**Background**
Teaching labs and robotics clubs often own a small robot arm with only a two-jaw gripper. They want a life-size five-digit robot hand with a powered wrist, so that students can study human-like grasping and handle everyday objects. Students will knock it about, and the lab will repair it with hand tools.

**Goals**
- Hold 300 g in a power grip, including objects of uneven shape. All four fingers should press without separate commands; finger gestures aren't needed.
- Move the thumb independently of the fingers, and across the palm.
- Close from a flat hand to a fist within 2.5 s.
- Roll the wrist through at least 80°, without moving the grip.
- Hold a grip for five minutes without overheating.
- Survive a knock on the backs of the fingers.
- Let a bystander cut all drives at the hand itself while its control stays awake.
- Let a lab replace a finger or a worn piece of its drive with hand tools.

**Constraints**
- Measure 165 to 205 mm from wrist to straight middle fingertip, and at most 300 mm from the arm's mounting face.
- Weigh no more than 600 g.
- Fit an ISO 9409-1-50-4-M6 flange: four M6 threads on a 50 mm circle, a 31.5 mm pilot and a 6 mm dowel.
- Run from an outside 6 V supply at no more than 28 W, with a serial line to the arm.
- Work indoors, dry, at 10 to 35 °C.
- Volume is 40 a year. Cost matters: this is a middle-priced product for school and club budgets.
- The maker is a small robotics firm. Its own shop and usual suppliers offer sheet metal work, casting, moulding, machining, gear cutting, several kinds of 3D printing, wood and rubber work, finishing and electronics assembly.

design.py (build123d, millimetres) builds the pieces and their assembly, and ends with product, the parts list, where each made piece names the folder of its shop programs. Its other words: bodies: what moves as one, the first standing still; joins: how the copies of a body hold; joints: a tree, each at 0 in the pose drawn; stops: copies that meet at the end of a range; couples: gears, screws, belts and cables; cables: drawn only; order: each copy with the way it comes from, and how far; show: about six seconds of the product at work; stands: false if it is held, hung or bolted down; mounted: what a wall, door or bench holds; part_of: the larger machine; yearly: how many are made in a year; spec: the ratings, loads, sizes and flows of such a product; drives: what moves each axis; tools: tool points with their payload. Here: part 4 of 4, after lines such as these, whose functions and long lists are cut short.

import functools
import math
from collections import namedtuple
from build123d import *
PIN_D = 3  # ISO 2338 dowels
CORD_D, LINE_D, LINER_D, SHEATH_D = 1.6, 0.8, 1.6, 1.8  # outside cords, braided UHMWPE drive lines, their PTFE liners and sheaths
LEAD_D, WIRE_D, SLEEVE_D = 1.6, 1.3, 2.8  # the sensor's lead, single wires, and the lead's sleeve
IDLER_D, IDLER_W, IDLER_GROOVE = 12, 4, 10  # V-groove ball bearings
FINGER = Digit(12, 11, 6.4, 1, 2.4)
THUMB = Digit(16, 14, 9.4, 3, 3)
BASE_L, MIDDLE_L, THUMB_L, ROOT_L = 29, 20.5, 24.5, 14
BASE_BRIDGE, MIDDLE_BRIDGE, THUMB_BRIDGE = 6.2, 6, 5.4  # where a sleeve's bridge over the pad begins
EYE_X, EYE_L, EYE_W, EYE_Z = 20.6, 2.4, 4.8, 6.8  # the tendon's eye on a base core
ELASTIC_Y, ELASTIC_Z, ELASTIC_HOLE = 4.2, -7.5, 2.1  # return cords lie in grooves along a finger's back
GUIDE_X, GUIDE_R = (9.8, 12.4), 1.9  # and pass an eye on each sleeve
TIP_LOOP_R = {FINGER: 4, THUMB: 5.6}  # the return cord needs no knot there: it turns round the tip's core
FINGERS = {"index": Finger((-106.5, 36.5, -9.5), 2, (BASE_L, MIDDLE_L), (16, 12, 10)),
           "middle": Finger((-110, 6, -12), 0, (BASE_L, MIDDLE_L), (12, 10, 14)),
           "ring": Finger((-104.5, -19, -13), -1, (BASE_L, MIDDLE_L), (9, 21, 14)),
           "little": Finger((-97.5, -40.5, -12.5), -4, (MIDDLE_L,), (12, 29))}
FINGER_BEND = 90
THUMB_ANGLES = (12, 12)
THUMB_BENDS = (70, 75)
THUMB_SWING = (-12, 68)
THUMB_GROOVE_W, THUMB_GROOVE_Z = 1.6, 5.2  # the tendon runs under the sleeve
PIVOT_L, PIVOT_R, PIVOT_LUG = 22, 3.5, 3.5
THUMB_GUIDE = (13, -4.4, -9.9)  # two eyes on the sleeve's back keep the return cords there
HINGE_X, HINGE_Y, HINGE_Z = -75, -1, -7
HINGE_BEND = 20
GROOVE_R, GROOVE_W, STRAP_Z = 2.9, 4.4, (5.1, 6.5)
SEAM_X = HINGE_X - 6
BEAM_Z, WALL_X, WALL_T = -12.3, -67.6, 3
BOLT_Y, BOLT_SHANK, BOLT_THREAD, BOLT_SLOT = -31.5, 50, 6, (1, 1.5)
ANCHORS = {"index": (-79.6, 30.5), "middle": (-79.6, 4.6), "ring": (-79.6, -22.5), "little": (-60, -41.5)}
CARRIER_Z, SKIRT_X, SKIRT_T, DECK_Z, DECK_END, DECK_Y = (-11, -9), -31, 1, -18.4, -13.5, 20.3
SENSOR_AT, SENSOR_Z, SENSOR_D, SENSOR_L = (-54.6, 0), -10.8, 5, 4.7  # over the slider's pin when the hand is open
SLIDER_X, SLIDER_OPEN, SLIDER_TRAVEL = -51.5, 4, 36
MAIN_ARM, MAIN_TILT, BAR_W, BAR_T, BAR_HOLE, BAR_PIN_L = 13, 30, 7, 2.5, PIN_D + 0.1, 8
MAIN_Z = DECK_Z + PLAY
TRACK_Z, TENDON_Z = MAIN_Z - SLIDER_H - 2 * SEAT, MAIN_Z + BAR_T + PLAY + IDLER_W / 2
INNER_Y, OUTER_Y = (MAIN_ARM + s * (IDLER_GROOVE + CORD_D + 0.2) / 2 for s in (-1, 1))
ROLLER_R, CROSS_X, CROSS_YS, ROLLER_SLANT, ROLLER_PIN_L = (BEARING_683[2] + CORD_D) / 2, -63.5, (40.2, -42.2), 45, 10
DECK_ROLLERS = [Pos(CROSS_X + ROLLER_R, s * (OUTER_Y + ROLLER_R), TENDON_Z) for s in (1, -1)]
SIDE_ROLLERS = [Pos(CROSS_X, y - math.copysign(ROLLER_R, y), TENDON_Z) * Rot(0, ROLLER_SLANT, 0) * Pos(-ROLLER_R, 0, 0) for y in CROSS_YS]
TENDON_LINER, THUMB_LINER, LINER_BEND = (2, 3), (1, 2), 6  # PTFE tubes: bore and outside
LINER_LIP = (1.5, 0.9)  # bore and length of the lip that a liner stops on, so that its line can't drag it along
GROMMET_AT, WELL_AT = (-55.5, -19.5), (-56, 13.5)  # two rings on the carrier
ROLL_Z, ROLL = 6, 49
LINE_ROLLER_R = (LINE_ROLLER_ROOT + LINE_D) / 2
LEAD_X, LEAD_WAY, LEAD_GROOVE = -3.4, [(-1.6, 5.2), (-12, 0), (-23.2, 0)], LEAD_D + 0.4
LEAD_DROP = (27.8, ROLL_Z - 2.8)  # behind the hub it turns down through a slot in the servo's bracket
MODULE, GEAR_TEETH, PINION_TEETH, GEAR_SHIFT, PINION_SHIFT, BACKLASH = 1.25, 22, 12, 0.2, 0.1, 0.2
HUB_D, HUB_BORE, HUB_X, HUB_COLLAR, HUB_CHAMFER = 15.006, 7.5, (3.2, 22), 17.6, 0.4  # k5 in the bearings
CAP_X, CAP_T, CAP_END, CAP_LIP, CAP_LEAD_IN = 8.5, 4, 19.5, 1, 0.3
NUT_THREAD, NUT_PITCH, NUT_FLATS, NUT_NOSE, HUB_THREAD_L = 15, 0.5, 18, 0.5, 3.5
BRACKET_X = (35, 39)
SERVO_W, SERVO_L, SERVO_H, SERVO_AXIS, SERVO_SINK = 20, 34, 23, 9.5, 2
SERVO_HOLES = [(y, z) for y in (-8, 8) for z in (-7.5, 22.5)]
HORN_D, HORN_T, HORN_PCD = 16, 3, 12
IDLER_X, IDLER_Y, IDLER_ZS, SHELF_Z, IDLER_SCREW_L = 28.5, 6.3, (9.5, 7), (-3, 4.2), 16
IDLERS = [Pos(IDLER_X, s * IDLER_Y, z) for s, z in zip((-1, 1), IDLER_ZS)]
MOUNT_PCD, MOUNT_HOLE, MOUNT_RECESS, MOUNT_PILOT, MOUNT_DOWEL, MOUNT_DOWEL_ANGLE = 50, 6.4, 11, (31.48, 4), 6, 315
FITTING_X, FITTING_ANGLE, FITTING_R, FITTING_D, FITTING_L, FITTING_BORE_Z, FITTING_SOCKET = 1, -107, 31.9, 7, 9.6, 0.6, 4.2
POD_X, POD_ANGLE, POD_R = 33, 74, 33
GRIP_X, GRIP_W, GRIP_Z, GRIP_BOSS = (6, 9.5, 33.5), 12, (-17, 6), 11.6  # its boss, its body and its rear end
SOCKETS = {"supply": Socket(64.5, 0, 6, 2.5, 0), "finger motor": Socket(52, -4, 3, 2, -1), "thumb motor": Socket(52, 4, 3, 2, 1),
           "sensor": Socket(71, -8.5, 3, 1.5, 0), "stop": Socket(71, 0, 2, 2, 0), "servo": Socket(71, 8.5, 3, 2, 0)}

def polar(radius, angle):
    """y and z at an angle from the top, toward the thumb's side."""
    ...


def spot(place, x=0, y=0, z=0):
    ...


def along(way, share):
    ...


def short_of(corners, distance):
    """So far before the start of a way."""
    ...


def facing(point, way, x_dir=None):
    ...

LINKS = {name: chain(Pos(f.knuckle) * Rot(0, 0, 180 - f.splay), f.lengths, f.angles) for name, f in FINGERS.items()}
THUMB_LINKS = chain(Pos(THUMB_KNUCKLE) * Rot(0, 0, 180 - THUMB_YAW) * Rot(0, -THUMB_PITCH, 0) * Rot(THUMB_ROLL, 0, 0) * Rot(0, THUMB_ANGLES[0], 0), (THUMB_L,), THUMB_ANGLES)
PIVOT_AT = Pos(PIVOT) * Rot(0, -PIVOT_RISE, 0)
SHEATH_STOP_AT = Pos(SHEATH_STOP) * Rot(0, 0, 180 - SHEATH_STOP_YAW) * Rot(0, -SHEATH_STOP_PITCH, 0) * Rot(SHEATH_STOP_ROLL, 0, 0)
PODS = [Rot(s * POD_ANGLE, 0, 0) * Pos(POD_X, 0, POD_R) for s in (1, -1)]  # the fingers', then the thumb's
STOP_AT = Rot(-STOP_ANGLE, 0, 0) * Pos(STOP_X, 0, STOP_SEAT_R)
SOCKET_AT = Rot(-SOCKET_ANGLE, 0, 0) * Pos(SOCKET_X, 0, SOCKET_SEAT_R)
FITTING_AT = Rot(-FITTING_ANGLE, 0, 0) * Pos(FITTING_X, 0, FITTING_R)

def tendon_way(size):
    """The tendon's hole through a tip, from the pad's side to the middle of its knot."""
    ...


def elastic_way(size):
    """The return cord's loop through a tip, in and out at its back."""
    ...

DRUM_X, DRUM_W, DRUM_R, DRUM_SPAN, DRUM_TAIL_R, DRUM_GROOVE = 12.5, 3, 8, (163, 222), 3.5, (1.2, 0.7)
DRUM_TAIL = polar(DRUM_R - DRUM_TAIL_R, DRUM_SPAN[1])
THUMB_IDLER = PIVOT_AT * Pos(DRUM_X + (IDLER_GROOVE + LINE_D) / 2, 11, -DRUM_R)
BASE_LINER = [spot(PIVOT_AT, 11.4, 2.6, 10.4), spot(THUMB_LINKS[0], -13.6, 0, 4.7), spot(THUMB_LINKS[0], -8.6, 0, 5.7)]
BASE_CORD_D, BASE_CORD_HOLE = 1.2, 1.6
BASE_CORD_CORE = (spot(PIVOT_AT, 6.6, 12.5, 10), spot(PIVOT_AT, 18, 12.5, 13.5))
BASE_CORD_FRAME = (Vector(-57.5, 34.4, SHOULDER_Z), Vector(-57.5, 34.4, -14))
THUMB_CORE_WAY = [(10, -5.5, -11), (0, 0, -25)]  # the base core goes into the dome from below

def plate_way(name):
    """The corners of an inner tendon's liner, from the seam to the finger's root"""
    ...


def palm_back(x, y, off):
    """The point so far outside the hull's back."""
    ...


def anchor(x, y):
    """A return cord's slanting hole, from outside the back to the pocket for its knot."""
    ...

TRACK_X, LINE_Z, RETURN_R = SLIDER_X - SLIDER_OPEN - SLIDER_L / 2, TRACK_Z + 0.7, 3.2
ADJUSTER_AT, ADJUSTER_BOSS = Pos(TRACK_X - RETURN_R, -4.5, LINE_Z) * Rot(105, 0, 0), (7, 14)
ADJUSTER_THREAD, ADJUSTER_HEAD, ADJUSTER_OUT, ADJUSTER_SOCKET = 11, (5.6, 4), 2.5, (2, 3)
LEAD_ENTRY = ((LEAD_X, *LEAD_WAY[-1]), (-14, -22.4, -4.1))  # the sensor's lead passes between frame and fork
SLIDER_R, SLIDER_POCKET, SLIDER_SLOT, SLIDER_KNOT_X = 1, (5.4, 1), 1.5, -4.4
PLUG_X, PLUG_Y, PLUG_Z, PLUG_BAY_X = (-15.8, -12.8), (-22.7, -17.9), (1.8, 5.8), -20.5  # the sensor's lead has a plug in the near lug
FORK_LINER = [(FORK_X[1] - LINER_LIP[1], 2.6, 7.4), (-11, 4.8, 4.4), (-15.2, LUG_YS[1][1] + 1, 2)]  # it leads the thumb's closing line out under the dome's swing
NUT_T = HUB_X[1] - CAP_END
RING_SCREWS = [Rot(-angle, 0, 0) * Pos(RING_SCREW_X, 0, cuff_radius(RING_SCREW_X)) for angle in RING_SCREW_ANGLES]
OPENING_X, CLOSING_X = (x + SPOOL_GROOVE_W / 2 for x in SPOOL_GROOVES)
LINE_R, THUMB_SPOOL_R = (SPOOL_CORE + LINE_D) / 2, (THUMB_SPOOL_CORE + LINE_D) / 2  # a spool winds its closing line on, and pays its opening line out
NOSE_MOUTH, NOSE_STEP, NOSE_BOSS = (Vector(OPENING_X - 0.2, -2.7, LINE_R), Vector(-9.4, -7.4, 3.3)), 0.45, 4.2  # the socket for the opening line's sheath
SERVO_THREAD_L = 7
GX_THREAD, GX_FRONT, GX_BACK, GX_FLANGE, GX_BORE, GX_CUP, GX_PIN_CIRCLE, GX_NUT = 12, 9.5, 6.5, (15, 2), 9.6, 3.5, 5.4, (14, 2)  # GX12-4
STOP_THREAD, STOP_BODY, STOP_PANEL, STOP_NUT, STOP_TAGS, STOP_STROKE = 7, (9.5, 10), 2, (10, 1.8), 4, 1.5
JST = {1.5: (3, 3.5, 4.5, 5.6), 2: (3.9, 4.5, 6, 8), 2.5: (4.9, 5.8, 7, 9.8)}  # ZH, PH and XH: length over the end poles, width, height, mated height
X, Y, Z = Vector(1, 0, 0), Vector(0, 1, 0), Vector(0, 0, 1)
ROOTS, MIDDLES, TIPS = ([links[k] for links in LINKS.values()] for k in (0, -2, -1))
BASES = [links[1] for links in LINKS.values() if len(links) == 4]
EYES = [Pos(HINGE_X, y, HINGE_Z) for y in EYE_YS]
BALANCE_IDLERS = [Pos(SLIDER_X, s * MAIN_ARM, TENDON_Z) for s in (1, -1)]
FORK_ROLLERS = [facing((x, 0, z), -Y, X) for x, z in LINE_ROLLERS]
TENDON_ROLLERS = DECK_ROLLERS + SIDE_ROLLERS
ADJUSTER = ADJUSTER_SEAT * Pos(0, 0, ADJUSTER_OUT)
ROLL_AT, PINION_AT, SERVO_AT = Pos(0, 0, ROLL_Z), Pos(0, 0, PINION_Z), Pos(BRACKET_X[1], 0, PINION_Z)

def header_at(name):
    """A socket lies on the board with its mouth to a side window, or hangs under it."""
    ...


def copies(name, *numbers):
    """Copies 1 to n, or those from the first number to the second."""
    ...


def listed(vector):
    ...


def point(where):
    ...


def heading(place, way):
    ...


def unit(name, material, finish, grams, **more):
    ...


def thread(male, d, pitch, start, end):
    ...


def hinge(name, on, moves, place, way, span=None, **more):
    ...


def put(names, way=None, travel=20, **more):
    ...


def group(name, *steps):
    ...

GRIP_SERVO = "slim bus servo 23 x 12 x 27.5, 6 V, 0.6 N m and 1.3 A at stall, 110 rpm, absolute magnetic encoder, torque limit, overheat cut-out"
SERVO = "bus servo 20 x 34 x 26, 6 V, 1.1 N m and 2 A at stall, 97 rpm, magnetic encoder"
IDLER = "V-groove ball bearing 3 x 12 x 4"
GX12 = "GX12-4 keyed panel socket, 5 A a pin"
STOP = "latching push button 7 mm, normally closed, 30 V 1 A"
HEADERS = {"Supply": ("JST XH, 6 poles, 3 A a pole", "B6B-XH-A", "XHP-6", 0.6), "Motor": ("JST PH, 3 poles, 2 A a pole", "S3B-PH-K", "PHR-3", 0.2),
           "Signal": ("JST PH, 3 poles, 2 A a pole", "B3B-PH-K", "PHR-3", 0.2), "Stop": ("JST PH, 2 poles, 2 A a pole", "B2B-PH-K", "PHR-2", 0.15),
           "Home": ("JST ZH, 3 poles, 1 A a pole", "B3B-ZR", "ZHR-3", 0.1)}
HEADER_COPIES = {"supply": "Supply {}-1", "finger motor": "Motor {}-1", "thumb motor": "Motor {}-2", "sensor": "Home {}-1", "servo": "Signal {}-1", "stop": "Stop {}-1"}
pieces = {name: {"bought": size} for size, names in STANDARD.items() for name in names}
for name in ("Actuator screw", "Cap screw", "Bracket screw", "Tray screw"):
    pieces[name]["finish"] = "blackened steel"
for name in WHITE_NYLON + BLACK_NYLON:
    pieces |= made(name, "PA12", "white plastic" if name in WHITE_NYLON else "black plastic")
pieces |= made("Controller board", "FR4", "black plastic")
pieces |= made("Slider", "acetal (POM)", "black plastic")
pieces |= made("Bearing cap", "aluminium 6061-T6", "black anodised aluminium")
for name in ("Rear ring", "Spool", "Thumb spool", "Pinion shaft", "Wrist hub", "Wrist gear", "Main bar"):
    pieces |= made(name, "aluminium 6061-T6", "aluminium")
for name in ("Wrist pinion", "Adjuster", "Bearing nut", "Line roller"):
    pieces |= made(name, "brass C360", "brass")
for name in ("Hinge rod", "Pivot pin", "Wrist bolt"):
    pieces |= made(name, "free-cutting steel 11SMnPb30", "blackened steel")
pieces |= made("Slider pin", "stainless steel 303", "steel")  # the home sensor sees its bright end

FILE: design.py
for name, (bore, outside), grams in (("Middle", TENDON_LINER, 0.17), ("Ring", TENDON_LINER, 0.17), ("Fork", THUMB_LINER, 0.1), ("Thumb", THUMB_LINER, 0.1)):
    pieces[f"{name} liner"] = unit(f"PTFE tube {bore} x {outside}, cut to length", "PTFE", "white plastic", grams, flexible=True)
for name, (series, header, plug, grams) in HEADERS.items():
    pieces |= {f"{name} header": unit(f"board socket {header}, {series}", "PA66", "white plastic", grams), f"{name} plug": unit(f"crimp plug {plug}, {series}", "PA66", "white plastic", grams)}
pieces |= {
    "Grip servo": unit(GRIP_SERVO, "aluminium", "aluminium", 19.5),
    "Grip shaft": unit(GRIP_SERVO, "steel", "steel", 1),
    "Spool bearing inner": unit("ball bearing MR128 8 x 12 x 2.5", "bearing steel", "steel", 0.3),
    "Spool bearing outer": unit("ball bearing MR128 8 x 12 x 2.5", "bearing steel", "steel", 0.5),
    "Wrist servo": unit(SERVO, "PA6-GF30", "black plastic", 21, threads=[thread(False, 2, 0.4, (0, y, z), (SERVO_THREAD_L, y, z)) for y, z in SERVO_HOLES]),
    "Servo horn": unit(SERVO, "aluminium", "aluminium", 2, threads=[thread(False, 2, 0.4, (*polar(HORN_PCD / 2, a), 0), (*polar(HORN_PCD / 2, a), -HORN_T)) for a in range(45, 360, 90)]),
    "Idler hub": unit(IDLER, "bearing steel", "steel", 0.5),
    "Idler": unit(IDLER, "bearing steel", "steel", 1.8),
    "Line roller bush": unit("wrapped composite bush 3 x 4.5 x 3", "mild steel strip with sintered bronze and PTFE lining", "tin-plated steel", 0.2),
    "Line roller pin": unit("needle roller DIN 5402 3 x 15.8, sort -0.008/-0.010, hardened and ground", "bearing steel", "steel", 0.87),
    "Idler spacer": unit("aluminium spacer for M3, 2.5 long", "aluminium", "aluminium", 0.1),
    "Home sensor": unit("reflective optical sensor 5 mm, 3.3 V, with lead", "PC", "black plastic", 0.3),
    "Sensor plug": unit("keyed in-line plug and socket, 3 poles at 1 mm, 1 A a pole", "PA66", "white plastic", 0.1),
    "Supply socket": unit(GX12, "zinc alloy, nickel plated", "nickel", 6.2, threads=[thread(True, GX_THREAD, 1, (0, 0, 0), (0, 0, GX_FRONT))]),
    "Socket nut": unit("panel nut M12 x 1", "brass, nickel plated", "nickel", 1, threads=[thread(False, GX_THREAD, 1, (0, 0, 0), (0, 0, GX_NUT[1]))]),
    "Stop switch": unit(STOP, "PA66", "black plastic", 2, threads=[thread(True, STOP_THREAD, 0.75, (0, 0, -STOP_PANEL), (0, 0, 3))]),
    "Stop button": unit(STOP, "PA66", "red plastic", 0.2),
    "Stop nut": unit("panel nut M7 x 0.75", "brass, nickel plated", "nickel", 0.7, threads=[thread(False, STOP_THREAD, 0.75, (0, 0, 0), (0, 0, STOP_NUT[1]))]),
}
pieces["Adjuster"]["threads"] = [thread(True, 3, 0.5, (0, 0, -1), (0, 0, -ADJUSTER_THREAD))]
pieces["Wrist hub"]["threads"] = [thread(True, NUT_THREAD, NUT_PITCH, (HUB_X[1], 0, 0), (HUB_X[1] - HUB_THREAD_L, 0, 0))]
pieces["Bearing nut"]["threads"] = [thread(False, NUT_THREAD, NUT_PITCH, (0, 0, 0), (0, 0, NUT_T))]
pieces["Wrist bolt"]["threads"] = [thread(True, 4, 0.7, (0, 0, -BOLT_SHANK), (0, 0, -BOLT_SHANK - BOLT_THREAD))]

SPOOLS, HOUSINGS, KNUCKLES = ["Spool-1", "Thumb spool-1"], ["Actuator housing-1", "Thumb housing-1"], [*copies("Hinge eye", 2), "Hinge knuckle-1"]
bodies = {
    "cuff": ["Cuff-1"],
    "stop button": ["Stop button-1"],
    "pinion": ["Servo horn-1", "Pinion shaft-1", *copies("Horn screw", 4), "Wrist pinion-1", "Pinion screw-1", "Pinion bearing inner-1"],
    "palm": ["Wrist gear-1", "Wrist hub-1", *copies("Hub screw", 4), *copies("Wrist bearing inner", 2), "Bearing nut-1", *copies("Fork screw", 2),
             "Wrist fork-1", *copies("Line roller pin", 2), "Fork liner-1", "Sensor plug-1", *copies("Tail insert", 2), *copies("Tail screw", 2),
             "Wrist bolt-1", "Bolt insert-1", "Palm frame-1", "Back cover-1", "Adjuster insert-1", "Adjuster-1", "Adjuster nut-1", *copies("Cover screw", 3),
             "Carrier-1", *copies("Carrier screw", 2), "Home sensor-1",
             *copies("Tendon roller hub", 4), *copies("Tendon roller pin", 4), "Idler hub-5", "Saddle insert-1", "Saddle screw-1",
             *KNUCKLES, *copies("Eye screw", 3), "Hinge rod-1", "Pivot pin-1"],
    "slider": ["Slider-1"],
    "main bar": ["Main bar-1", "Tendon guard-1", "Slider pin-1", *copies("Bar pin", 2), *copies("Idler hub", 3, 4)],
    "finger plate": ["Finger plate-1", "Middle liner-1", "Ring liner-1", *copies("Hinge barrel", 4), *copies("Barrel screw", 4), *copies("Finger root", 4), *copies("Root screw", 4)],
    "thumb base": ["Thumb base core-1", "Thumb liner-1", "Thumb dome-1", "Dome screw-1", "Sheath stop-1"],
    "thumb link": ["Thumb core-1", "Thumb sleeve-1", "Thumb pin-1"],
    "thumb tip": ["Thumb tip core-1", "Thumb tip-1", "Thumb pin-2"],
}
joins = [["Cord fitting-1", "Cuff-1", "glue"], ["Sheath stop-1", "Thumb dome-1", "glue"], ["Home sensor-1", "Carrier-1", "glue"], ["Sensor plug-1", "Wrist fork-1", "glue"],
         ["Pivot pin-1", "Palm frame-1", "press"], ["Bolt insert-1", "Palm frame-1", "press"],
         ["Bearing nut-1", "Wrist hub-1", "glue"],  # thread lock holds it where the bearings' drag has been set
         ["Slider pin-1", "Main bar-1", "press"], ["Tendon guard-1", "Main bar-1", "glue"], ["Pinion bearing outer-1", "Bearing cap-1", "press"],
         ["Pinion bearing inner-1", "Pinion shaft-1", "press"],  # a push fit, so that the servo comes out by hand
         ["Thumb pin-1", "Thumb core-1", "press"], ["Thumb pin-2", "Thumb tip core-1", "press"], ["Thumb sleeve-1", "Thumb core-1", "glue"], ["Thumb tip-1", "Thumb tip core-1", "glue"],
         *([pin, "Main bar-1", "press"] for pin in copies("Bar pin", 2)), *(["Hinge rod-1", eye, "press"] for eye in KNUCKLES),
         *([ring, "Bearing cap-1", "press"] for ring in copies("Wrist bearing outer", 2)),
         *([ring, "Wrist hub-1", "press"] for ring in copies("Wrist bearing inner", 2)),
         *([f"{name} liner-1", host, "press"] for name, host in (("Middle", "Finger plate-1"), ("Ring", "Finger plate-1"), ("Fork", "Wrist fork-1"), ("Thumb", "Thumb base core-1"))),
         *([f"Idler hub-{k + 2}", f"Bar pin-{k}", "press"] for k in (1, 2)),
         *([f"Tendon roller pin-{k}", other, "press"] for k, host in enumerate(2 * ["Carrier-1"] + 2 * ["Palm frame-1"], 1) for other in (host, f"Tendon roller hub-{k}")),
         *([pin, "Wrist fork-1", "press"] for pin in copies("Line roller pin", 2)), *([f"Line roller bush-{k}", f"Line roller-{k}", "press"] for k in (1, 2)),
         *([f"{name} bearing {ring}-{k}", other, "press"] for k, spool_name in enumerate(SPOOLS, 1) for name in ("Nose", "Spool")
           for ring, other in (("inner", spool_name), ("outer", HOUSINGS[k - 1]))),
         *([name.format("header"), "Controller board-1", "solder"] for name in HEADER_COPIES.values()),
         *([name.format("plug"), name.format("header"), "press"] for name in HEADER_COPIES.values()),  # each plug has a friction lock, and pulls out by hand
         # The knurled inserts are melted in with a hot tip
         *([insert, host, "press"] for name, count, host in (("Cap", 4, "Cuff-1"), ("Tail", 2, "Wrist fork-1"), ("Saddle", 1, "Palm frame-1"),
                                                             ("Actuator", 4, "Servo bracket-1"), ("Idler", 2, "Servo bracket-1"),
                                                             ("Adjuster", 1, "Back cover-1")) for insert in copies(f"{name} insert", count))]

LINE_RATE = math.radians(LINE_R)
FINGER_TURN = (-SLIDER_OPEN / LINE_RATE, (SLIDER_TRAVEL - SLIDER_OPEN) / LINE_RATE)
THUMB_TURN = (-50, 275)
# Where each joint stands at the end of a free stroke. A tendon sets only the sum of a digit's angles, and the work and the return cords share it out:
# a knuckle starts at 2 N of pull, the joints beyond it at 4 N. The couples move all joints together
FIST, THUMB_GRIP = {"index": (76, 80, 66), "middle": (90, 80, 55), "ring": (80, 86, 60), "little": (90, 55)}, (60, 48, 40)

joints = [
    hinge("wrist roll", "cuff", "palm", ROLL_AT * Pos(CAP_X, 0, 0), X, (-ROLL, ROLL)),
    hinge("pinion", "cuff", "pinion", PINION_AT * Pos(CAP_X, 0, 0), X),
    hinge("fingers", "cuff", "finger spool", PODS[0], X, FINGER_TURN),
    hinge("thumb", "cuff", "thumb spool", PODS[1], -X, THUMB_TURN),
    {"name": "stop button", "type": "slide", "on": "cuff", "moves": "stop button", "at": point(STOP_AT.position), "axis": listed(heading(STOP_AT, -Z)), "range": [0, STOP_STROKE],
     "holds_by": ["Stop button-1", "Stop switch-1"]},
    {"name": "slider", "type": "slide", "on": "palm", "moves": "slider", "at": point((SLIDER_X, 0, LINE_Z)), "axis": listed(X), "range": [-SLIDER_OPEN, SLIDER_TRAVEL - SLIDER_OPEN]},
    hinge("main bar", "slider", "main bar", Pos(SLIDER_X, 0, MAIN_Z), Z, (-MAIN_TILT, MAIN_TILT), holds_by="load"),
    # No drive folds the palm: the return cords and the inner tendons keep it open, and it gives way to a knock on the fingers' backs
    hinge("palm hinge", "palm", "finger plate", EYES[1], Y, (0, HINGE_BEND), holds_by="load"),
    hinge("thumb base", "palm", "thumb base", PIVOT_AT * Pos(PIVOT_L / 2, 0, 0), X, THUMB_SWING),
    *(hinge(name, on, moves, place, -Y, (-angle, bend - angle)) for name, on, moves, place, angle, bend in
      zip(("thumb knuckle", "thumb end joint"), ("thumb base", "thumb link"), ("thumb link", "thumb tip"), THUMB_LINKS[1:], THUMB_ANGLES, THUMB_BENDS)),
]
couples = [
    {"follows": "pinion", "drive": "wrist roll", "ratio": -GEAR_TEETH / PINION_TEETH, "between": ["Wrist pinion-1", "Wrist gear-1"]},
    {"follows": "slider", "drive": "fingers", "ratio": LINE_RATE, "cable": True},
    *({"follows": name, "drive": "thumb", "ratio": angle / THUMB_TURN[1], "cable": True} for name, angle in zip(("thumb base", "thumb knuckle", "thumb end joint"), THUMB_GRIP)),
]
for k, name in enumerate(("finger", "thumb"), 1):
    bodies[f"{name} spool"] = [SPOOLS[k - 1], f"Grip shaft-{k}", f"Nose bearing inner-{k}", f"Spool bearing inner-{k}"]
for name, places, carriers in (("Idler", [*IDLERS, *BALANCE_IDLERS, THUMB_IDLER], ["cuff", "cuff", "main bar", "main bar", "palm"]),
                               ("Line roller", FORK_ROLLERS, 2 * ["palm"]), ("Tendon roller", TENDON_ROLLERS, 4 * ["palm"])):
    for k, (place, on) in enumerate(zip(places, carriers), 1):
        bodies[f"{name.lower()} {k}"] = [f"{name}-{k}"] + [f"{name} bush-{k}"] * (name == "Line roller")
        joints.append(hinge(f"{name.lower()} {k}", on, f"{name.lower()} {k}", place, Z))

finger_steps = []
for k, (name, (root, *places)) in enumerate(LINKS.items(), 1):
    shell = ("Short fingertip-1", "Long fingertip-1", "Long fingertip-2", "Short fingertip-2")[k - 1]
    links = [("base", f"Base core-{k}", f"Base sleeve-{k}", f"Finger pin-{k}"), ("middle", f"Middle core-{k}", f"Middle sleeve-{k}", f"Finger pin-{len(BASES) + k}"),
             ("tip", f"Tip core-{k}", shell, f"Finger pin-{len(BASES) + len(MIDDLES) + k}")][-len(places):]
    kinds = ["knuckle", "middle joint", "end joint"][::4 - len(places)]
    on, steps = "finger plate", [put(f"Finger root-{k}")]
    for (link, core, skin, pin), kind, place, angle, closed in zip(links, kinds, places, FINGERS[name].angles, FIST[name]):
        eyes = [f"Tendon eye-{k}"] * (link == "base")
        bodies[f"{name} {link}"] = [core, skin, pin, *eyes]
        joins += [[pin, core, "press"], [skin, core, "glue"], *([eye, core, "glue"] for eye in eyes)]
        joints.append(hinge(f"{name} {kind}", on, f"{name} {link}", place, -Y, (-angle, FINGER_BEND - angle)))
        couples.append({"follows": f"{name} {kind}", "drive": "slider", "ratio": (closed - angle) / (SLIDER_TRAVEL - SLIDER_OPEN), "cable": True})
        ahead = heading(place, X)
        steps += [put(core, ahead), put(pin, heading(place, Y)), put(skin, ahead, 45), *(put(eye, heading(place, Z), 12) for eye in eyes)]
        on = f"{name} {link}"
    finger_steps += [group(name, *steps), put(f"@{name}", heading(root, X), 25), put(f"Root screw-{k}", heading(root, -Z), 12)]


def cable(d, finish, radius, *stretches):
    """A cable through stretches (body, corner, ...), each corner rounded to the radius or as far as its neighbours leave room."""
    owners, corners = zip(*((body, Vector(corner)) for body, *run in stretches for corner in run))
    legs = [b - a for a, b in zip(corners, corners[1:])]
    ways = [leg.normalized() for leg in legs]
    wish = [0, *(max(radius * math.tan(math.radians(a.get_angle(b)) / 2), 0.2) for a, b in zip(ways, ways[1:])), 0]
    room = [min(1, 0.97 * leg.length / (a + b or 1)) for leg, a, b in zip(legs, wish, wish[1:])]
    through = [(owners[0], corners[0], ways[0])]
    for k, (before, after) in enumerate(zip(ways, ways[1:]), 1):
        cut, turn = wish[k] * min(room[k - 1:k + 1]), math.radians(before.get_angle(after))
        crown = [(owners[k], corners[k] + (after - before).normalized() * cut * math.tan(turn / 4), (before + after).normalized())] if turn > 0.8 else []
        through += [(owners[k], corners[k] - before * cut, before), *crown, (owners[k], corners[k] + after * cut, after)]
    through.append((owners[-1], corners[-1], ways[-1]))
    return {"d": d, "finish": finish, "through": [[body, point(where), listed(way)] for body, where, way in through]}


def spots(place, *corners):
    return [spot(place, *corner) for corner in corners]


def link_names(name):
    return [f"{name} {link}" for link in ("base", "middle", "tip")][1 - len(LINKS[name]):]


def wrap(place, radius, start, end):
    """Corners that lead a cord round a roller about z, from one angle to another."""
    count = math.ceil(abs(end - start) / 45)
    step = (end - start) / count
    return [spot(place * Rot(0, 0, start + (k + 0.5) * step), radius / math.cos(math.radians(step / 2))) for k in range(count)]


def up_finger(name, start):
    """A tendon's stretches from the palm to the fingertip."""
    tip, way = LINKS[name][-1], tendon_way(FINGER)
    bridge = [spot(LINKS[name][1], BASE_BRIDGE, 0, 7.5)] * (name in ("middle", "ring"))
    base = [(f"{name} base", *bridge, spot(LINKS[name][1], EYE_X, 0, EYE_Z))] * (name != "little")
    before, mouth = base[0][-1] if base else start, spot(tip, *along(way[:2], 0.1))
    return [*base, (f"{name} middle", along((before, mouth), 0.6 if base else 0.78)), (f"{name} tip", mouth, *spots(tip, *way[1:]))]


def backward(stretches):
    return [(body, *run[::-1]) for body, *run in stretches[::-1]]


def round_tip(place, size, lead):
    """The return cord's corners in a tip, from so far before its loop."""
    way = elastic_way(size)
    return spots(place, short_of(way, lead), *way[1:3], short_of(way[::-1], lead))


def tendon(k, inner, outer):
    """One cord from an inner finger's tip round an idler of the balance to the outer finger's tip."""
    s, liner, top = 1 - 2 * k, plate_way(inner), HINGE_Z + GROOVE_R + CORD_D / 2
    eye = [Vector(HINGE_X + 1.5, CROSS_YS[k], top), Vector(HINGE_X - 2.2, CROSS_YS[k], top + 0.3)]
    inward = backward([("finger plate", *liner[1:]), *up_finger(inner, liner[-1])])
    return cable(CORD_D, "black cord", LINER_BEND, *inward, ("palm", (WALL_X + WALL_T, s * INNER_Y, TENDON_Z)), ("slider", (SLIDER_X - 2, s * INNER_Y, TENDON_Z)),
                 ("main bar", *wrap(BALANCE_IDLERS[k], OUTER_Y - MAIN_ARM, -90 * s, 90 * s)),
                 ("palm", *wrap(DECK_ROLLERS[k], ROLLER_R, -90 * s, -180 * s), *wrap(SIDE_ROLLERS[k], ROLLER_R, 0, 90 * s), *eye), *up_finger(outer, eye[-1]))


def elastic(name):
    """It is knotted behind the first sleeve's eye, and runs round the fingertip and back into the palm. So only one strand crosses the knuckle."""
    (root, *places), (x_end, y_end) = LINKS[name], ANCHORS[name]
    short, long = ([(link, *spots(place, (x, y, ELASTIC_Z), (length - 3, y, ELASTIC_Z))) for link, place, length, x in zip(link_names(name), places, FINGERS[name].lengths, (first, 3))]
                   for y, first in ((-ELASTIC_Y, GUIDE_X[0] - 1), (ELASTIC_Y, 3)))
    return cable(CORD_D, "black rubber", 5 * CORD_D, *short, (f"{name} tip", *round_tip(places[-1], FINGER, 0.7)), *backward(long),
                 ("finger plate", spot(root, -3.5, ELASTIC_Y, ELASTIC_Z - 2.2), palm_back(SEAM_X, y_end, 1.3 + (x_end - SEAM_X) / 18) - X * 7),
                 ("palm", *(along(anchor(x_end, y_end), t) for t in (-0.2, 1))))


def in_pod(k, *corners):
    """Points of the fingers' actuator, or their mirror images in the thumb's."""
    return [spot(PODS[k], x, (1 - 2 * k) * y, z) for x, y, z in corners]


def from_spool(k, body, x, y, z, way):
    """Where a line leaves its spool. It has one to three turns on it, which aren't drawn"""
    return (body, *in_pod(k, Vector(x, y, z) - way)), ("cuff", *in_pod(k, (x, y, z)))


def to_wrist(k, name):
    """A closing line from its spool round the idler into the hub."""
    x, y, z = IDLER_X, IDLER_Y, IDLER_ZS[k]
    r, s = (IDLER_GROOVE + LINE_D) / 2 + 0.05, 2 * k - 1
    return *from_spool(k, f"{name} spool", CLOSING_X, (LINE_R, THUMB_SPOOL_R)[k] + 0.15, 0, Z * -0.6), ("cuff", (x + r, s * (y + 2.5), z), (x + r, s * (y - r), z), (x - 2.5, s * (y - r), z))


def plug_at(name, out=0, pole=0):
    """So far out of a plug's back."""
    return spot(header_at(name), pole * SOCKETS[name].pitch, 0, JST[SOCKETS[name].pitch][3] + out)


def motor_lead(k, name, finish, pole):
    """From a grip servo's flank up past the side window, with slack to plug it in from there."""
    s = 1 - 2 * k
    start, x = spot(PODS[k], GRIP_X[2] - 3 + 1.4 * pole, s * GRIP_W / 2, -13), POD_X + GRIP_X[2] - 3 + 1.4 * pole
    return cable(WIRE_D, finish, 3.4 * WIRE_D, ("cuff", start, (x, -s * (16.2 + 0.5 * pole), 21.6 - 0.9 * pole), plug_at(name, 7.4 + 0.5 * pole, s * pole), plug_at(name, 0, s * pole)))


LINE_WRAP = 118  # round each roller in the fork, which so bears 254 N at the servo's peak
# Each opening line's sheath stands off in a bow, which feeds the wrist's roll. Between its sockets the fingers' is 102 long, and needs 90 at the end of the roll;
# the thumb's is 111, and needs 101 there with the thumb swung across
SHEATH_BEND, SHEATH_BOW, THUMB_SHEATH_BOW = 12, [(-33, -49, -4), (-64, -52, -11)], [(36, 82, -15), (-20, 58, 15)]
SLEEVE_START, SLEEVE_BEND = (-22.5, -15.4, 3.7), (-31, -14.6, 3.2)
THUMB_ROOT, THUMB_LINK, THUMB_END = THUMB_LINKS
FITTING_FRONT, FITTING_REAR = spots(FITTING_AT, (0, 0, FITTING_BORE_Z), (FITTING_L, 0, FITTING_BORE_Z))
THUMB_LINE_Z, THUMB_SPLICE, DRUM_AT = THUMB_GROOVE_Z + 1.2, 6, PIVOT_AT * facing((DRUM_X, 0, 0), -X, Z)
THUMB_STRANDS = [("thumb link", *spots(THUMB_LINK, *((THUMB_GUIDE[0] + x, s * THUMB_GUIDE[1], THUMB_GUIDE[2]) for x in (-3, 3)))) for s in (1, -1)]
# Rails
#   6 V, 4.7 A peak: from the arm's supply through the GX12 socket and the red and black wires (two of each) to J1; 5 A fuse and clamp on the board
#   Motor rail, 6 V, 4.6 A peak: from the fuse through the MOSFET Q1, which the stop button holds on; pressed, it cuts all three drives
#   3.3 V, 40 mA: from the fuse through the regulator U1, for the controller U2 and the home sensor
# Drives and inputs. Each servo has its own driver, absolute encoder and thermometer, on the motor rail and the one-wire bus of U2 PA1
#   Finger servo, 1.3 A at stall, limited to 0.9 A (0.4 N m) and after 2 s to 0.45 A (0.2 N m, 1 W): black, red and orange wires, J2
#   Thumb servo: the same, J3
#   Wrist servo, 2 A at stall: black, red and yellow wires, J5
#   Home sensor, which tells the finger servo which turn it is on: U2 PB4; a red three-core lead from J4 (the only ZH socket) through the hub to the plug in the fork, and on in a grey sleeve
#   Stop button: the gate of Q1, and U2 PB5 reads the rail; two black wires, J6
#   Serial line to the arm: U2 PB2, PB3; the yellow and the green wire, J1
# Cords
#   Tendons and lines are braided UHMWPE. A tendon is knotted in both its fingertips, and a new one is drawn in by the old
#   The fingers' closing line pulls 74 N rated; past rollers, eyes and liners about 13 N of it reach each finger
#   Black rubber is braided shock cord, knotted at both ends. Fitted, it pulls about 1.8 N on the fingers (a fifth stretched), 3.5 N on the thumb's back
#   (a half) and 1 N on the thumb's base (a quarter)
CABLES = [
    tendon(0, "middle", "index"), tendon(1, "ring", "little"),
    *map(elastic, FINGERS),
    # The fingers' closing line, and their opening line, which runs unbroken through its liner and sheath but is drawn only outside them
    cable(LINE_D, "grey cord", LINE_ROLLER_R, *to_wrist(0, "finger"),
          ("palm", (0, 0, ROLL_Z), *wrap(FORK_ROLLERS[0], LINE_ROLLER_R, 90, 90 + LINE_WRAP), *wrap(FORK_ROLLERS[1], LINE_ROLLER_R, LINE_WRAP - 90, -90)), ("slider", (SLIDER_X + PIN_D / 2, 0, TENDON_Z))),
    cable(LINE_D, "grey cord", 3, *from_spool(0, "finger spool", OPENING_X, 0, LINE_R + 0.05, Y * -0.6), ("cuff", *in_pod(0, NOSE_MOUTH[0], along(NOSE_MOUTH, NOSE_STEP)))),
    cable(LINER_D, "white plastic", 10, ("cuff", *in_pod(0, along(NOSE_MOUTH, NOSE_STEP), along(NOSE_MOUTH, 1.4)), FITTING_REAR + X * 4.6, FITTING_REAR - X * FITTING_SOCKET)),
    cable(SHEATH_D, "black plastic", SHEATH_BEND, ("cuff", FITTING_FRONT + X * FITTING_SOCKET, FITTING_FRONT - X * 7),
          ("palm", *SHEATH_BOW, *spots(ADJUSTER, (0, 0, ADJUSTER_HEAD[1] + 11), (0, 0, ADJUSTER_HEAD[1] - ADJUSTER_SOCKET[1])))),

    cable(LINE_D, "grey cord", RETURN_R, ("palm", spot(ADJUSTER, 0, 0, 1), ADJUSTER_AT.position, (TRACK_X - RETURN_R, 0, LINE_Z)), ("slider", (SLIDER_X + SLIDER_KNOT_X, 0, LINE_Z))),
    # The thumb's closing line; its opening line, spliced beyond its sheath to an elastic cord that turns round the tip and ends at the sleeve; the elastic cord of its base
    cable(LINE_D, "grey cord", LINER_BEND, *to_wrist(1, "thumb"), ("palm", short_of(FORK_LINER, 2), *FORK_LINER[1:], *wrap(THUMB_IDLER, (IDLER_GROOVE + LINE_D) / 2, 40, 180)),
          ("thumb base", *wrap(DRUM_AT, DRUM_R, 180, DRUM_SPAN[1]), *wrap(DRUM_AT * Pos(DRUM_TAIL[1], DRUM_TAIL[0], 0), DRUM_TAIL_R, DRUM_SPAN[1], 305), short_of(BASE_LINER, LINER_LIP[1]), *BASE_LINER[1:]),
          ("thumb link", *spots(THUMB_LINK, (THUMB_BRIDGE, 0, THUMB_LINE_Z), (THUMB_L - 8.4, 0, THUMB_LINE_Z))),
          ("thumb tip", *spots(THUMB_END, along(tendon_way(THUMB)[:2], 0.12), *tendon_way(THUMB)[1:]))),
    cable(LINE_D, "grey cord", 3, *from_spool(1, "thumb spool", OPENING_X, 0, LINE_R + 0.05, Y * -0.6), ("cuff", *in_pod(1, NOSE_MOUTH[0], along(NOSE_MOUTH, NOSE_STEP)))),
    cable(SHEATH_D, "black plastic", SHEATH_BEND, ("cuff", *in_pod(1, along(NOSE_MOUTH, NOSE_STEP), along(NOSE_MOUTH, 2.5)), THUMB_SHEATH_BOW[0]),
          ("thumb base", THUMB_SHEATH_BOW[1], *spots(SHEATH_STOP_AT, (-8, 0, 0), (-0.5, 0, 0)))),
    cable(LINE_D, "black cord", 3, ("thumb base", *spots(SHEATH_STOP_AT, (-0.5, 0, 0), (THUMB_SPLICE, 0, 0)))),
    cable(SHEATH_D, "black rubber", TIP_LOOP_R[THUMB], ("thumb base", spot(SHEATH_STOP_AT, THUMB_SPLICE), (-57, 55, 29.6)), THUMB_STRANDS[0],
          ("thumb tip", *round_tip(THUMB_END, THUMB, 3.8)), *backward(THUMB_STRANDS[1:])),
    cable(BASE_CORD_D, "black rubber", 3.8, ("thumb base", *(along(BASE_CORD_CORE, t) for t in (0.95, -0.15))), ("palm", *(along(BASE_CORD_FRAME, t) for t in (-0.2, 1)))),
    # Leads. Those under the board hang in loops behind the wrist servo, long enough to plug them in through the cuff's open end
    # The grip servos' sockets face opposite ways, so pin 1, for the black wire, is the front one of J2 and the rear one of J3
    *(motor_lead(k, name, f"{colour} plastic", pole * (1 - 2 * k)) for k, name in enumerate(("finger motor", "thumb motor")) for pole, colour in ((-1, "black"), (0, "red"), (1, "orange"))),
    cable(LEAD_D, "red plastic", 3.4 * LEAD_D, ("cuff", plug_at("sensor"), plug_at("sensor", 8), (73, -19, -10), (58, -15.5, -14), (33, -16.5, -14),
                                                (31, -21.5, 4.6), (20.6, -22.8, 4.6), (22, -21, -10),  # a spare loop, to draw the fork off by
                                                (LEAD_DROP[0], 0, -8.5), (LEAD_DROP[0], 0, LEAD_DROP[1]), (CAP_END, 0, LEAD_DROP[1])),
          ("palm", (HUB_X[0] + 1, *LEAD_WAY[0]), *((LEAD_X, *corner) for corner in LEAD_WAY), (sum(PLUG_X) / 2, PLUG_Y[0] + 0.85, LEAD_ENTRY[1][2]), (sum(PLUG_X) / 2, PLUG_Y[0] + 0.85, PLUG_Z[0]))),
    cable(LEAD_D, "red plastic", 4 * LEAD_D, ("palm", (PLUG_X[0], PLUG_Y[1] - 0.9, sum(PLUG_Z) / 2), SLEEVE_START, along((SLEEVE_START, SLEEVE_BEND), 0.3))),
    cable(SLEEVE_D, "dark grey rubber", 3.8 * SLEEVE_D, ("palm", SLEEVE_START, SLEEVE_BEND, (GROMMET_AT[0] + 1, GROMMET_AT[1], 10), (*GROMMET_AT, CARRIER_Z[1] + 0.9))),
    cable(LEAD_D, "black plastic", 4 * LEAD_D, ("palm", (*GROMMET_AT, CARRIER_Z[1] + 0.9), (GROMMET_AT[0], -12, CARRIER_Z[1] + 0.9), (SENSOR_AT[0], -SENSOR_D / 2, CARRIER_Z[1] + 0.9))),
    *(cable(WIRE_D, f"{colour} plastic", 3.4 * WIRE_D, ("cuff", (BRACKET_X[1] + SERVO_H, -4 + 1.4 * pole, -20), (74, -4 + 1.4 * pole, -20), (74, 4 + 1.4 * pole, -3), plug_at("servo", 6, pole), plug_at("servo", 0, pole)))
      for pole, colour in ((-1, "black"), (0, "red"), (1, "yellow"))),
    *(cable(WIRE_D, "black plastic", 3.4 * WIRE_D, ("cuff", *spots(STOP_AT, (2 * s, 0, -STOP_PANEL - STOP_BODY[1] - STOP_TAGS), (1.5 * s, 0, -22)),
                                                    (68 + 1.5 * s, -11, -8), (70 + s, -3 + s, 3), plug_at("stop", 5, s / 2), plug_at("stop", 0, s / 2)))
      for s in (1, -1)),
    *(cable(WIRE_D, f"{colour} plastic", 3.4 * WIRE_D, ("cuff", *(spot(SOCKET_AT, *polar(GX_PIN_CIRCLE / 2, angle), -GX_BACK - GX_CUP - out) for out in (0, 5)),
                                                        (SOCKETS["supply"].x, 2 * pole - 1, -1 + 0.6 * pole), plug_at("supply", 3, pole), plug_at("supply", 0, pole)))
      for pole, (colour, angle) in zip((-2.5, -1.5, -0.5, 0.5, 1.5, 2.5), (("red", -45), ("red", -45), ("yellow", 45), ("green", 135), ("black", -135), ("black", -135)))),
]

thumb_link, thumb_end = THUMB_LINKS[1:]
order = [
    put("Cuff-1"),
    put(copies("Cap insert", 4), X, 6),
    put("Cord fitting-1", heading(FITTING_AT, Z), 8),
    # The front bearing is pressed onto the bare hub, and into the cap by its outer ring. The rear one is pressed by both rings, with the hub's face on the anvil
    group("wrist bearing",
          put("Bearing cap-1"), put(["Pinion bearing inner-1", "Pinion bearing outer-1"], -X, 8),
          group("hub", put("Wrist hub-1"), put(["Wrist bearing inner-1", "Wrist bearing outer-1"], X, 16)), put("@hub", -X),
          put(["Wrist bearing inner-2", "Wrist bearing outer-2"], X, 10),
          put("Wrist gear-1", -X, 8), put(copies("Hub screw", 4), -X, 10),
          put("Bearing nut-1", X, 6)),
    put("@wrist bearing", X, 90), put(copies("Cap screw", 4), X, 80),
    put("Board tray-1", X, 80), put(copies("Tray screw", 2), Z, 14),  # its screws go in through the top window
    group("servo", put("Servo bracket-1"), put(copies("Actuator insert", 4), X, 6), put(copies("Idler insert", 2), -Z, 6),
          put(["Wrist servo-1", "Servo horn-1"], X, 8), put(copies("Servo screw", 4), -X, 24), put("Pinion shaft-1", -X, 20), put(copies("Horn screw", 4), -X, 36),
          put("Idler spacer-1", -X, 16), *(put([f"Idler hub-{k}", f"Idler-{k}"], -X, 16) for k in (1, 2)), put(copies("Idler screw", 2), Z, 22)),
    put("@servo", X, 85), put(copies("Bracket screw", 2), X, 70), put("Wrist pinion-1", -X, 14), put("Pinion screw-1", -X, 14),
    # Both bearings are pressed onto the bare spool, which is then pushed into its nylon seats by hand
    *(step for k, pod in enumerate(PODS, 1) for step in (
        group(f"actuator {k}", put(HOUSINGS[k - 1]),
              group(f"spool {k}", put(SPOOLS[k - 1]), *(put([f"{name} bearing inner-{k}", f"{name} bearing outer-{k}"], way, 6) for name, way in (("Nose", -X), ("Spool", X)))),
              put(f"@spool {k}", X, 36),
              put([f"Grip servo-{k}", f"Grip shaft-{k}"], X, 26), put(copies("Grip screw", 2 * k - 1, 2 * k), X, 26), put(f"Actuator lid-{k}", X, 12)),
        put(f"@actuator {k}", heading(pod, Z), 30), put(copies("Actuator screw", 2 * k - 1, 2 * k), X, 12))),
    put("Supply socket-1", path=[listed(heading(SOCKET_AT, -Z) * (GX_FRONT + 2)), listed(X * 30)]), put("Socket nut-1", heading(SOCKET_AT, Z), 10),
    put(["Stop switch-1", "Stop button-1"], path=[listed(heading(STOP_AT, -Z) * 10), listed(X * 30)]), put("Stop nut-1", heading(STOP_AT, Z), 10),
    group("board", put("Controller board-1"), put(["Supply header-1", "Stop header-1", "Signal header-1", "Home header-1"], -Z, 10), put(copies("Motor header", 2), Z, 8)),
    put("@board", X, 78), put("Board clip-1", X, 14), put(copies("Clip screw", 2), X, 18),
    # The grip servos' plugs go in through the side windows, the others through the open rear end
    *(put(HEADER_COPIES[name].format("plug"), path=[listed(heading(header_at(name), Z) * 5.5), [0, 10 * way, 14]]) if way else put(HEADER_COPIES[name].format("plug"), -Z, 6)
      for name, (*_, way) in SOCKETS.items()),
    group("fork", put("Wrist fork-1"), put(copies("Tail insert", 2), -Z, 6), put("Fork liner-1", in_place="threaded"),
          *(step for k, way in ((1, X), (2, -Z)) for step in (group(f"roller {k}", put(f"Line roller-{k}"), put(f"Line roller bush-{k}", Y, 6)), put(f"@roller {k}", way, 14))),
          put(copies("Line roller pin", 2), Y, 32)),
    put("@fork", -X, 10), put(copies("Fork screw", 2), -X, 32), put("Sensor plug-1", -Y, 8),
    group("hand",
          put("Palm frame-1"), put("Bolt insert-1", Y, 14),
          *(step for k, place in enumerate(SIDE_ROLLERS, 3) for step in (put([f"Tendon roller hub-{k}", f"Tendon roller-{k}"], heading(place, -X), 14),
                                                                         put(f"Tendon roller pin-{k}", heading(place, -Z), 22))),
          put("Saddle insert-1", heading(THUMB_IDLER, Z), 16), put(["Idler hub-5", "Idler-5"], heading(THUMB_IDLER, Z), 16), put("Saddle screw-1", heading(THUMB_IDLER, Z), 20),
          group("thumb base", put("Thumb base core-1"), put("Thumb liner-1", in_place="threaded")),
          group("thumb", put("Thumb dome-1"), put("@thumb base", path=[list(move) for move in THUMB_CORE_WAY]),
                put("Dome screw-1", Z, 12), put("Sheath stop-1", heading(SHEATH_STOP_AT, Z), 8),
                put("Thumb core-1", heading(thumb_link, X)), put("Thumb pin-1", heading(thumb_link, -Y), 22), put("Thumb sleeve-1", heading(thumb_link, X), 45),
                put("Thumb tip core-1", heading(thumb_end, X)), put("Thumb pin-2", heading(thumb_end, Y), 22), put("Thumb tip-1", heading(thumb_end, X), 25)),
          put("@thumb", heading(PIVOT_AT, Z), 30), put("Pivot pin-1", heading(PIVOT_AT, -X), 30),
          group("carrier", put("Carrier-1"), put("Home sensor-1", Z, 8), put(copies("Tendon roller pin", 2), Z, 12),
                *(put([f"Tendon roller hub-{k}", f"Tendon roller-{k}"], -Z, 8) for k in (1, 2))),
          put("@carrier", -Z, 25), put(copies("Carrier screw", 2), -Z),
          group("balance", put("Main bar-1"), put(copies("Bar pin", 2), Z, 10), put("Tendon guard-1", Z, 10), *(put([f"Idler hub-{k}", f"Idler-{k}"], Z, 8) for k in (3, 4)),
                put("Slider-1", -Z, 8), put("Slider pin-1", -Z, 12)),
          group("adjuster", put("Adjuster-1"), put("Adjuster nut-1", heading(ADJUSTER, -Z), 12)),
          group("cover", put("Back cover-1"), put("Adjuster insert-1", heading(ADJUSTER, Z), 20), put("@adjuster", heading(ADJUSTER, Z), 24), put("@balance", X, 45)),
          put(KNUCKLES, Z, 15), put(copies("Eye screw", 3), -Z),
          group("fingers", put("Finger plate-1"), put(["Middle liner-1", "Ring liner-1"], in_place="threaded"),
                put(copies("Hinge barrel", 4), X, 10), put(copies("Barrel screw", 4), X), *finger_steps),
          put("@fingers", -X, 20), put("Hinge rod-1", -Y, 95), put("@cover", -Z, 20), put(copies("Cover screw", 3), -Z, 15)),
    put("@hand", -X, 30), put("Wrist bolt-1", -Y, 65), put(copies("Tail screw", 2), -Z, 15),
    put("Rear ring-1", X), *(put(f"Ring screw-{k}", heading(place, Z), 12) for k, place in enumerate(RING_SCREWS, 1)),
]

product = {
    "name": "Printed five-digit robot hand with wrist",
    "yearly": 40,
    "pieces": pieces,
    "bodies": bodies,
    "joins": joins,
    "joints": joints,
    "stops": [{"joint": "slider", "at": -SLIDER_OPEN, "between": ["Slider-1", "Back cover-1"]}, {"joint": "slider", "at": SLIDER_TRAVEL - SLIDER_OPEN, "between": ["Slider-1", "Palm frame-1"]}]
             + [{"joint": "main bar", "at": s * MAIN_TILT, "between": ["Bar pin-1", "Back cover-1"]} for s in (-1, 1)]
             + [{"joint": "thumb base", "at": angle, "between": ["Thumb base core-1", "Palm frame-1"]} for angle in THUMB_SWING]
             + [{"joint": "palm hinge", "at": 0, "between": ["Finger plate-1", "Palm frame-1"]}, {"joint": "palm hinge", "at": HINGE_BEND, "between": ["Finger plate-1", "Hinge eye-2"]}],
    "couples": couples,
    "drives": [{"joint": "wrist roll", "by": ["Wrist servo-1", "Servo horn-1"], "rated": 0.6, "peak": 1.8, "speed": 165},
               *({"joint": name, "by": [f"Grip servo-{k}", f"Grip shaft-{k}"], "rated": 0.2, "peak": 0.4, "speed": 420} for k, name in enumerate(("fingers", "thumb"), 1))],
    "tools": [{"on": "Finger plate-1", "at": point((-95, 0, 20)), "payload_kg": 0.3}],
    "cables": CABLES,
    "order": order,
    "show": [{"move": {"fingers": FINGER_TURN[0], "thumb": THUMB_TURN[0]}, "seconds": 0.4},
             {"move": {"fingers": 660, "wrist roll": -35}, "seconds": 1.9},
             {"move": {"fingers": 200, "wrist roll": 0}, "seconds": 1.1},
             {"move": {"fingers": 300, "thumb": 170}, "seconds": 0.8},
             {"move": {"wrist roll": 45}, "seconds": 0.7},
             {"move": {"fingers": 0, "thumb": 0, "wrist roll": 0}, "seconds": 1.1}],
    "spec": {"grams": 539, "volts": 6, "watts": 28, "mates": [["Rear ring-1", f"PCD {MOUNT_PCD}"]]},
    "stands": False,
    "mounted": ["Rear ring-1"],
    "part_of": "robot arm",
}
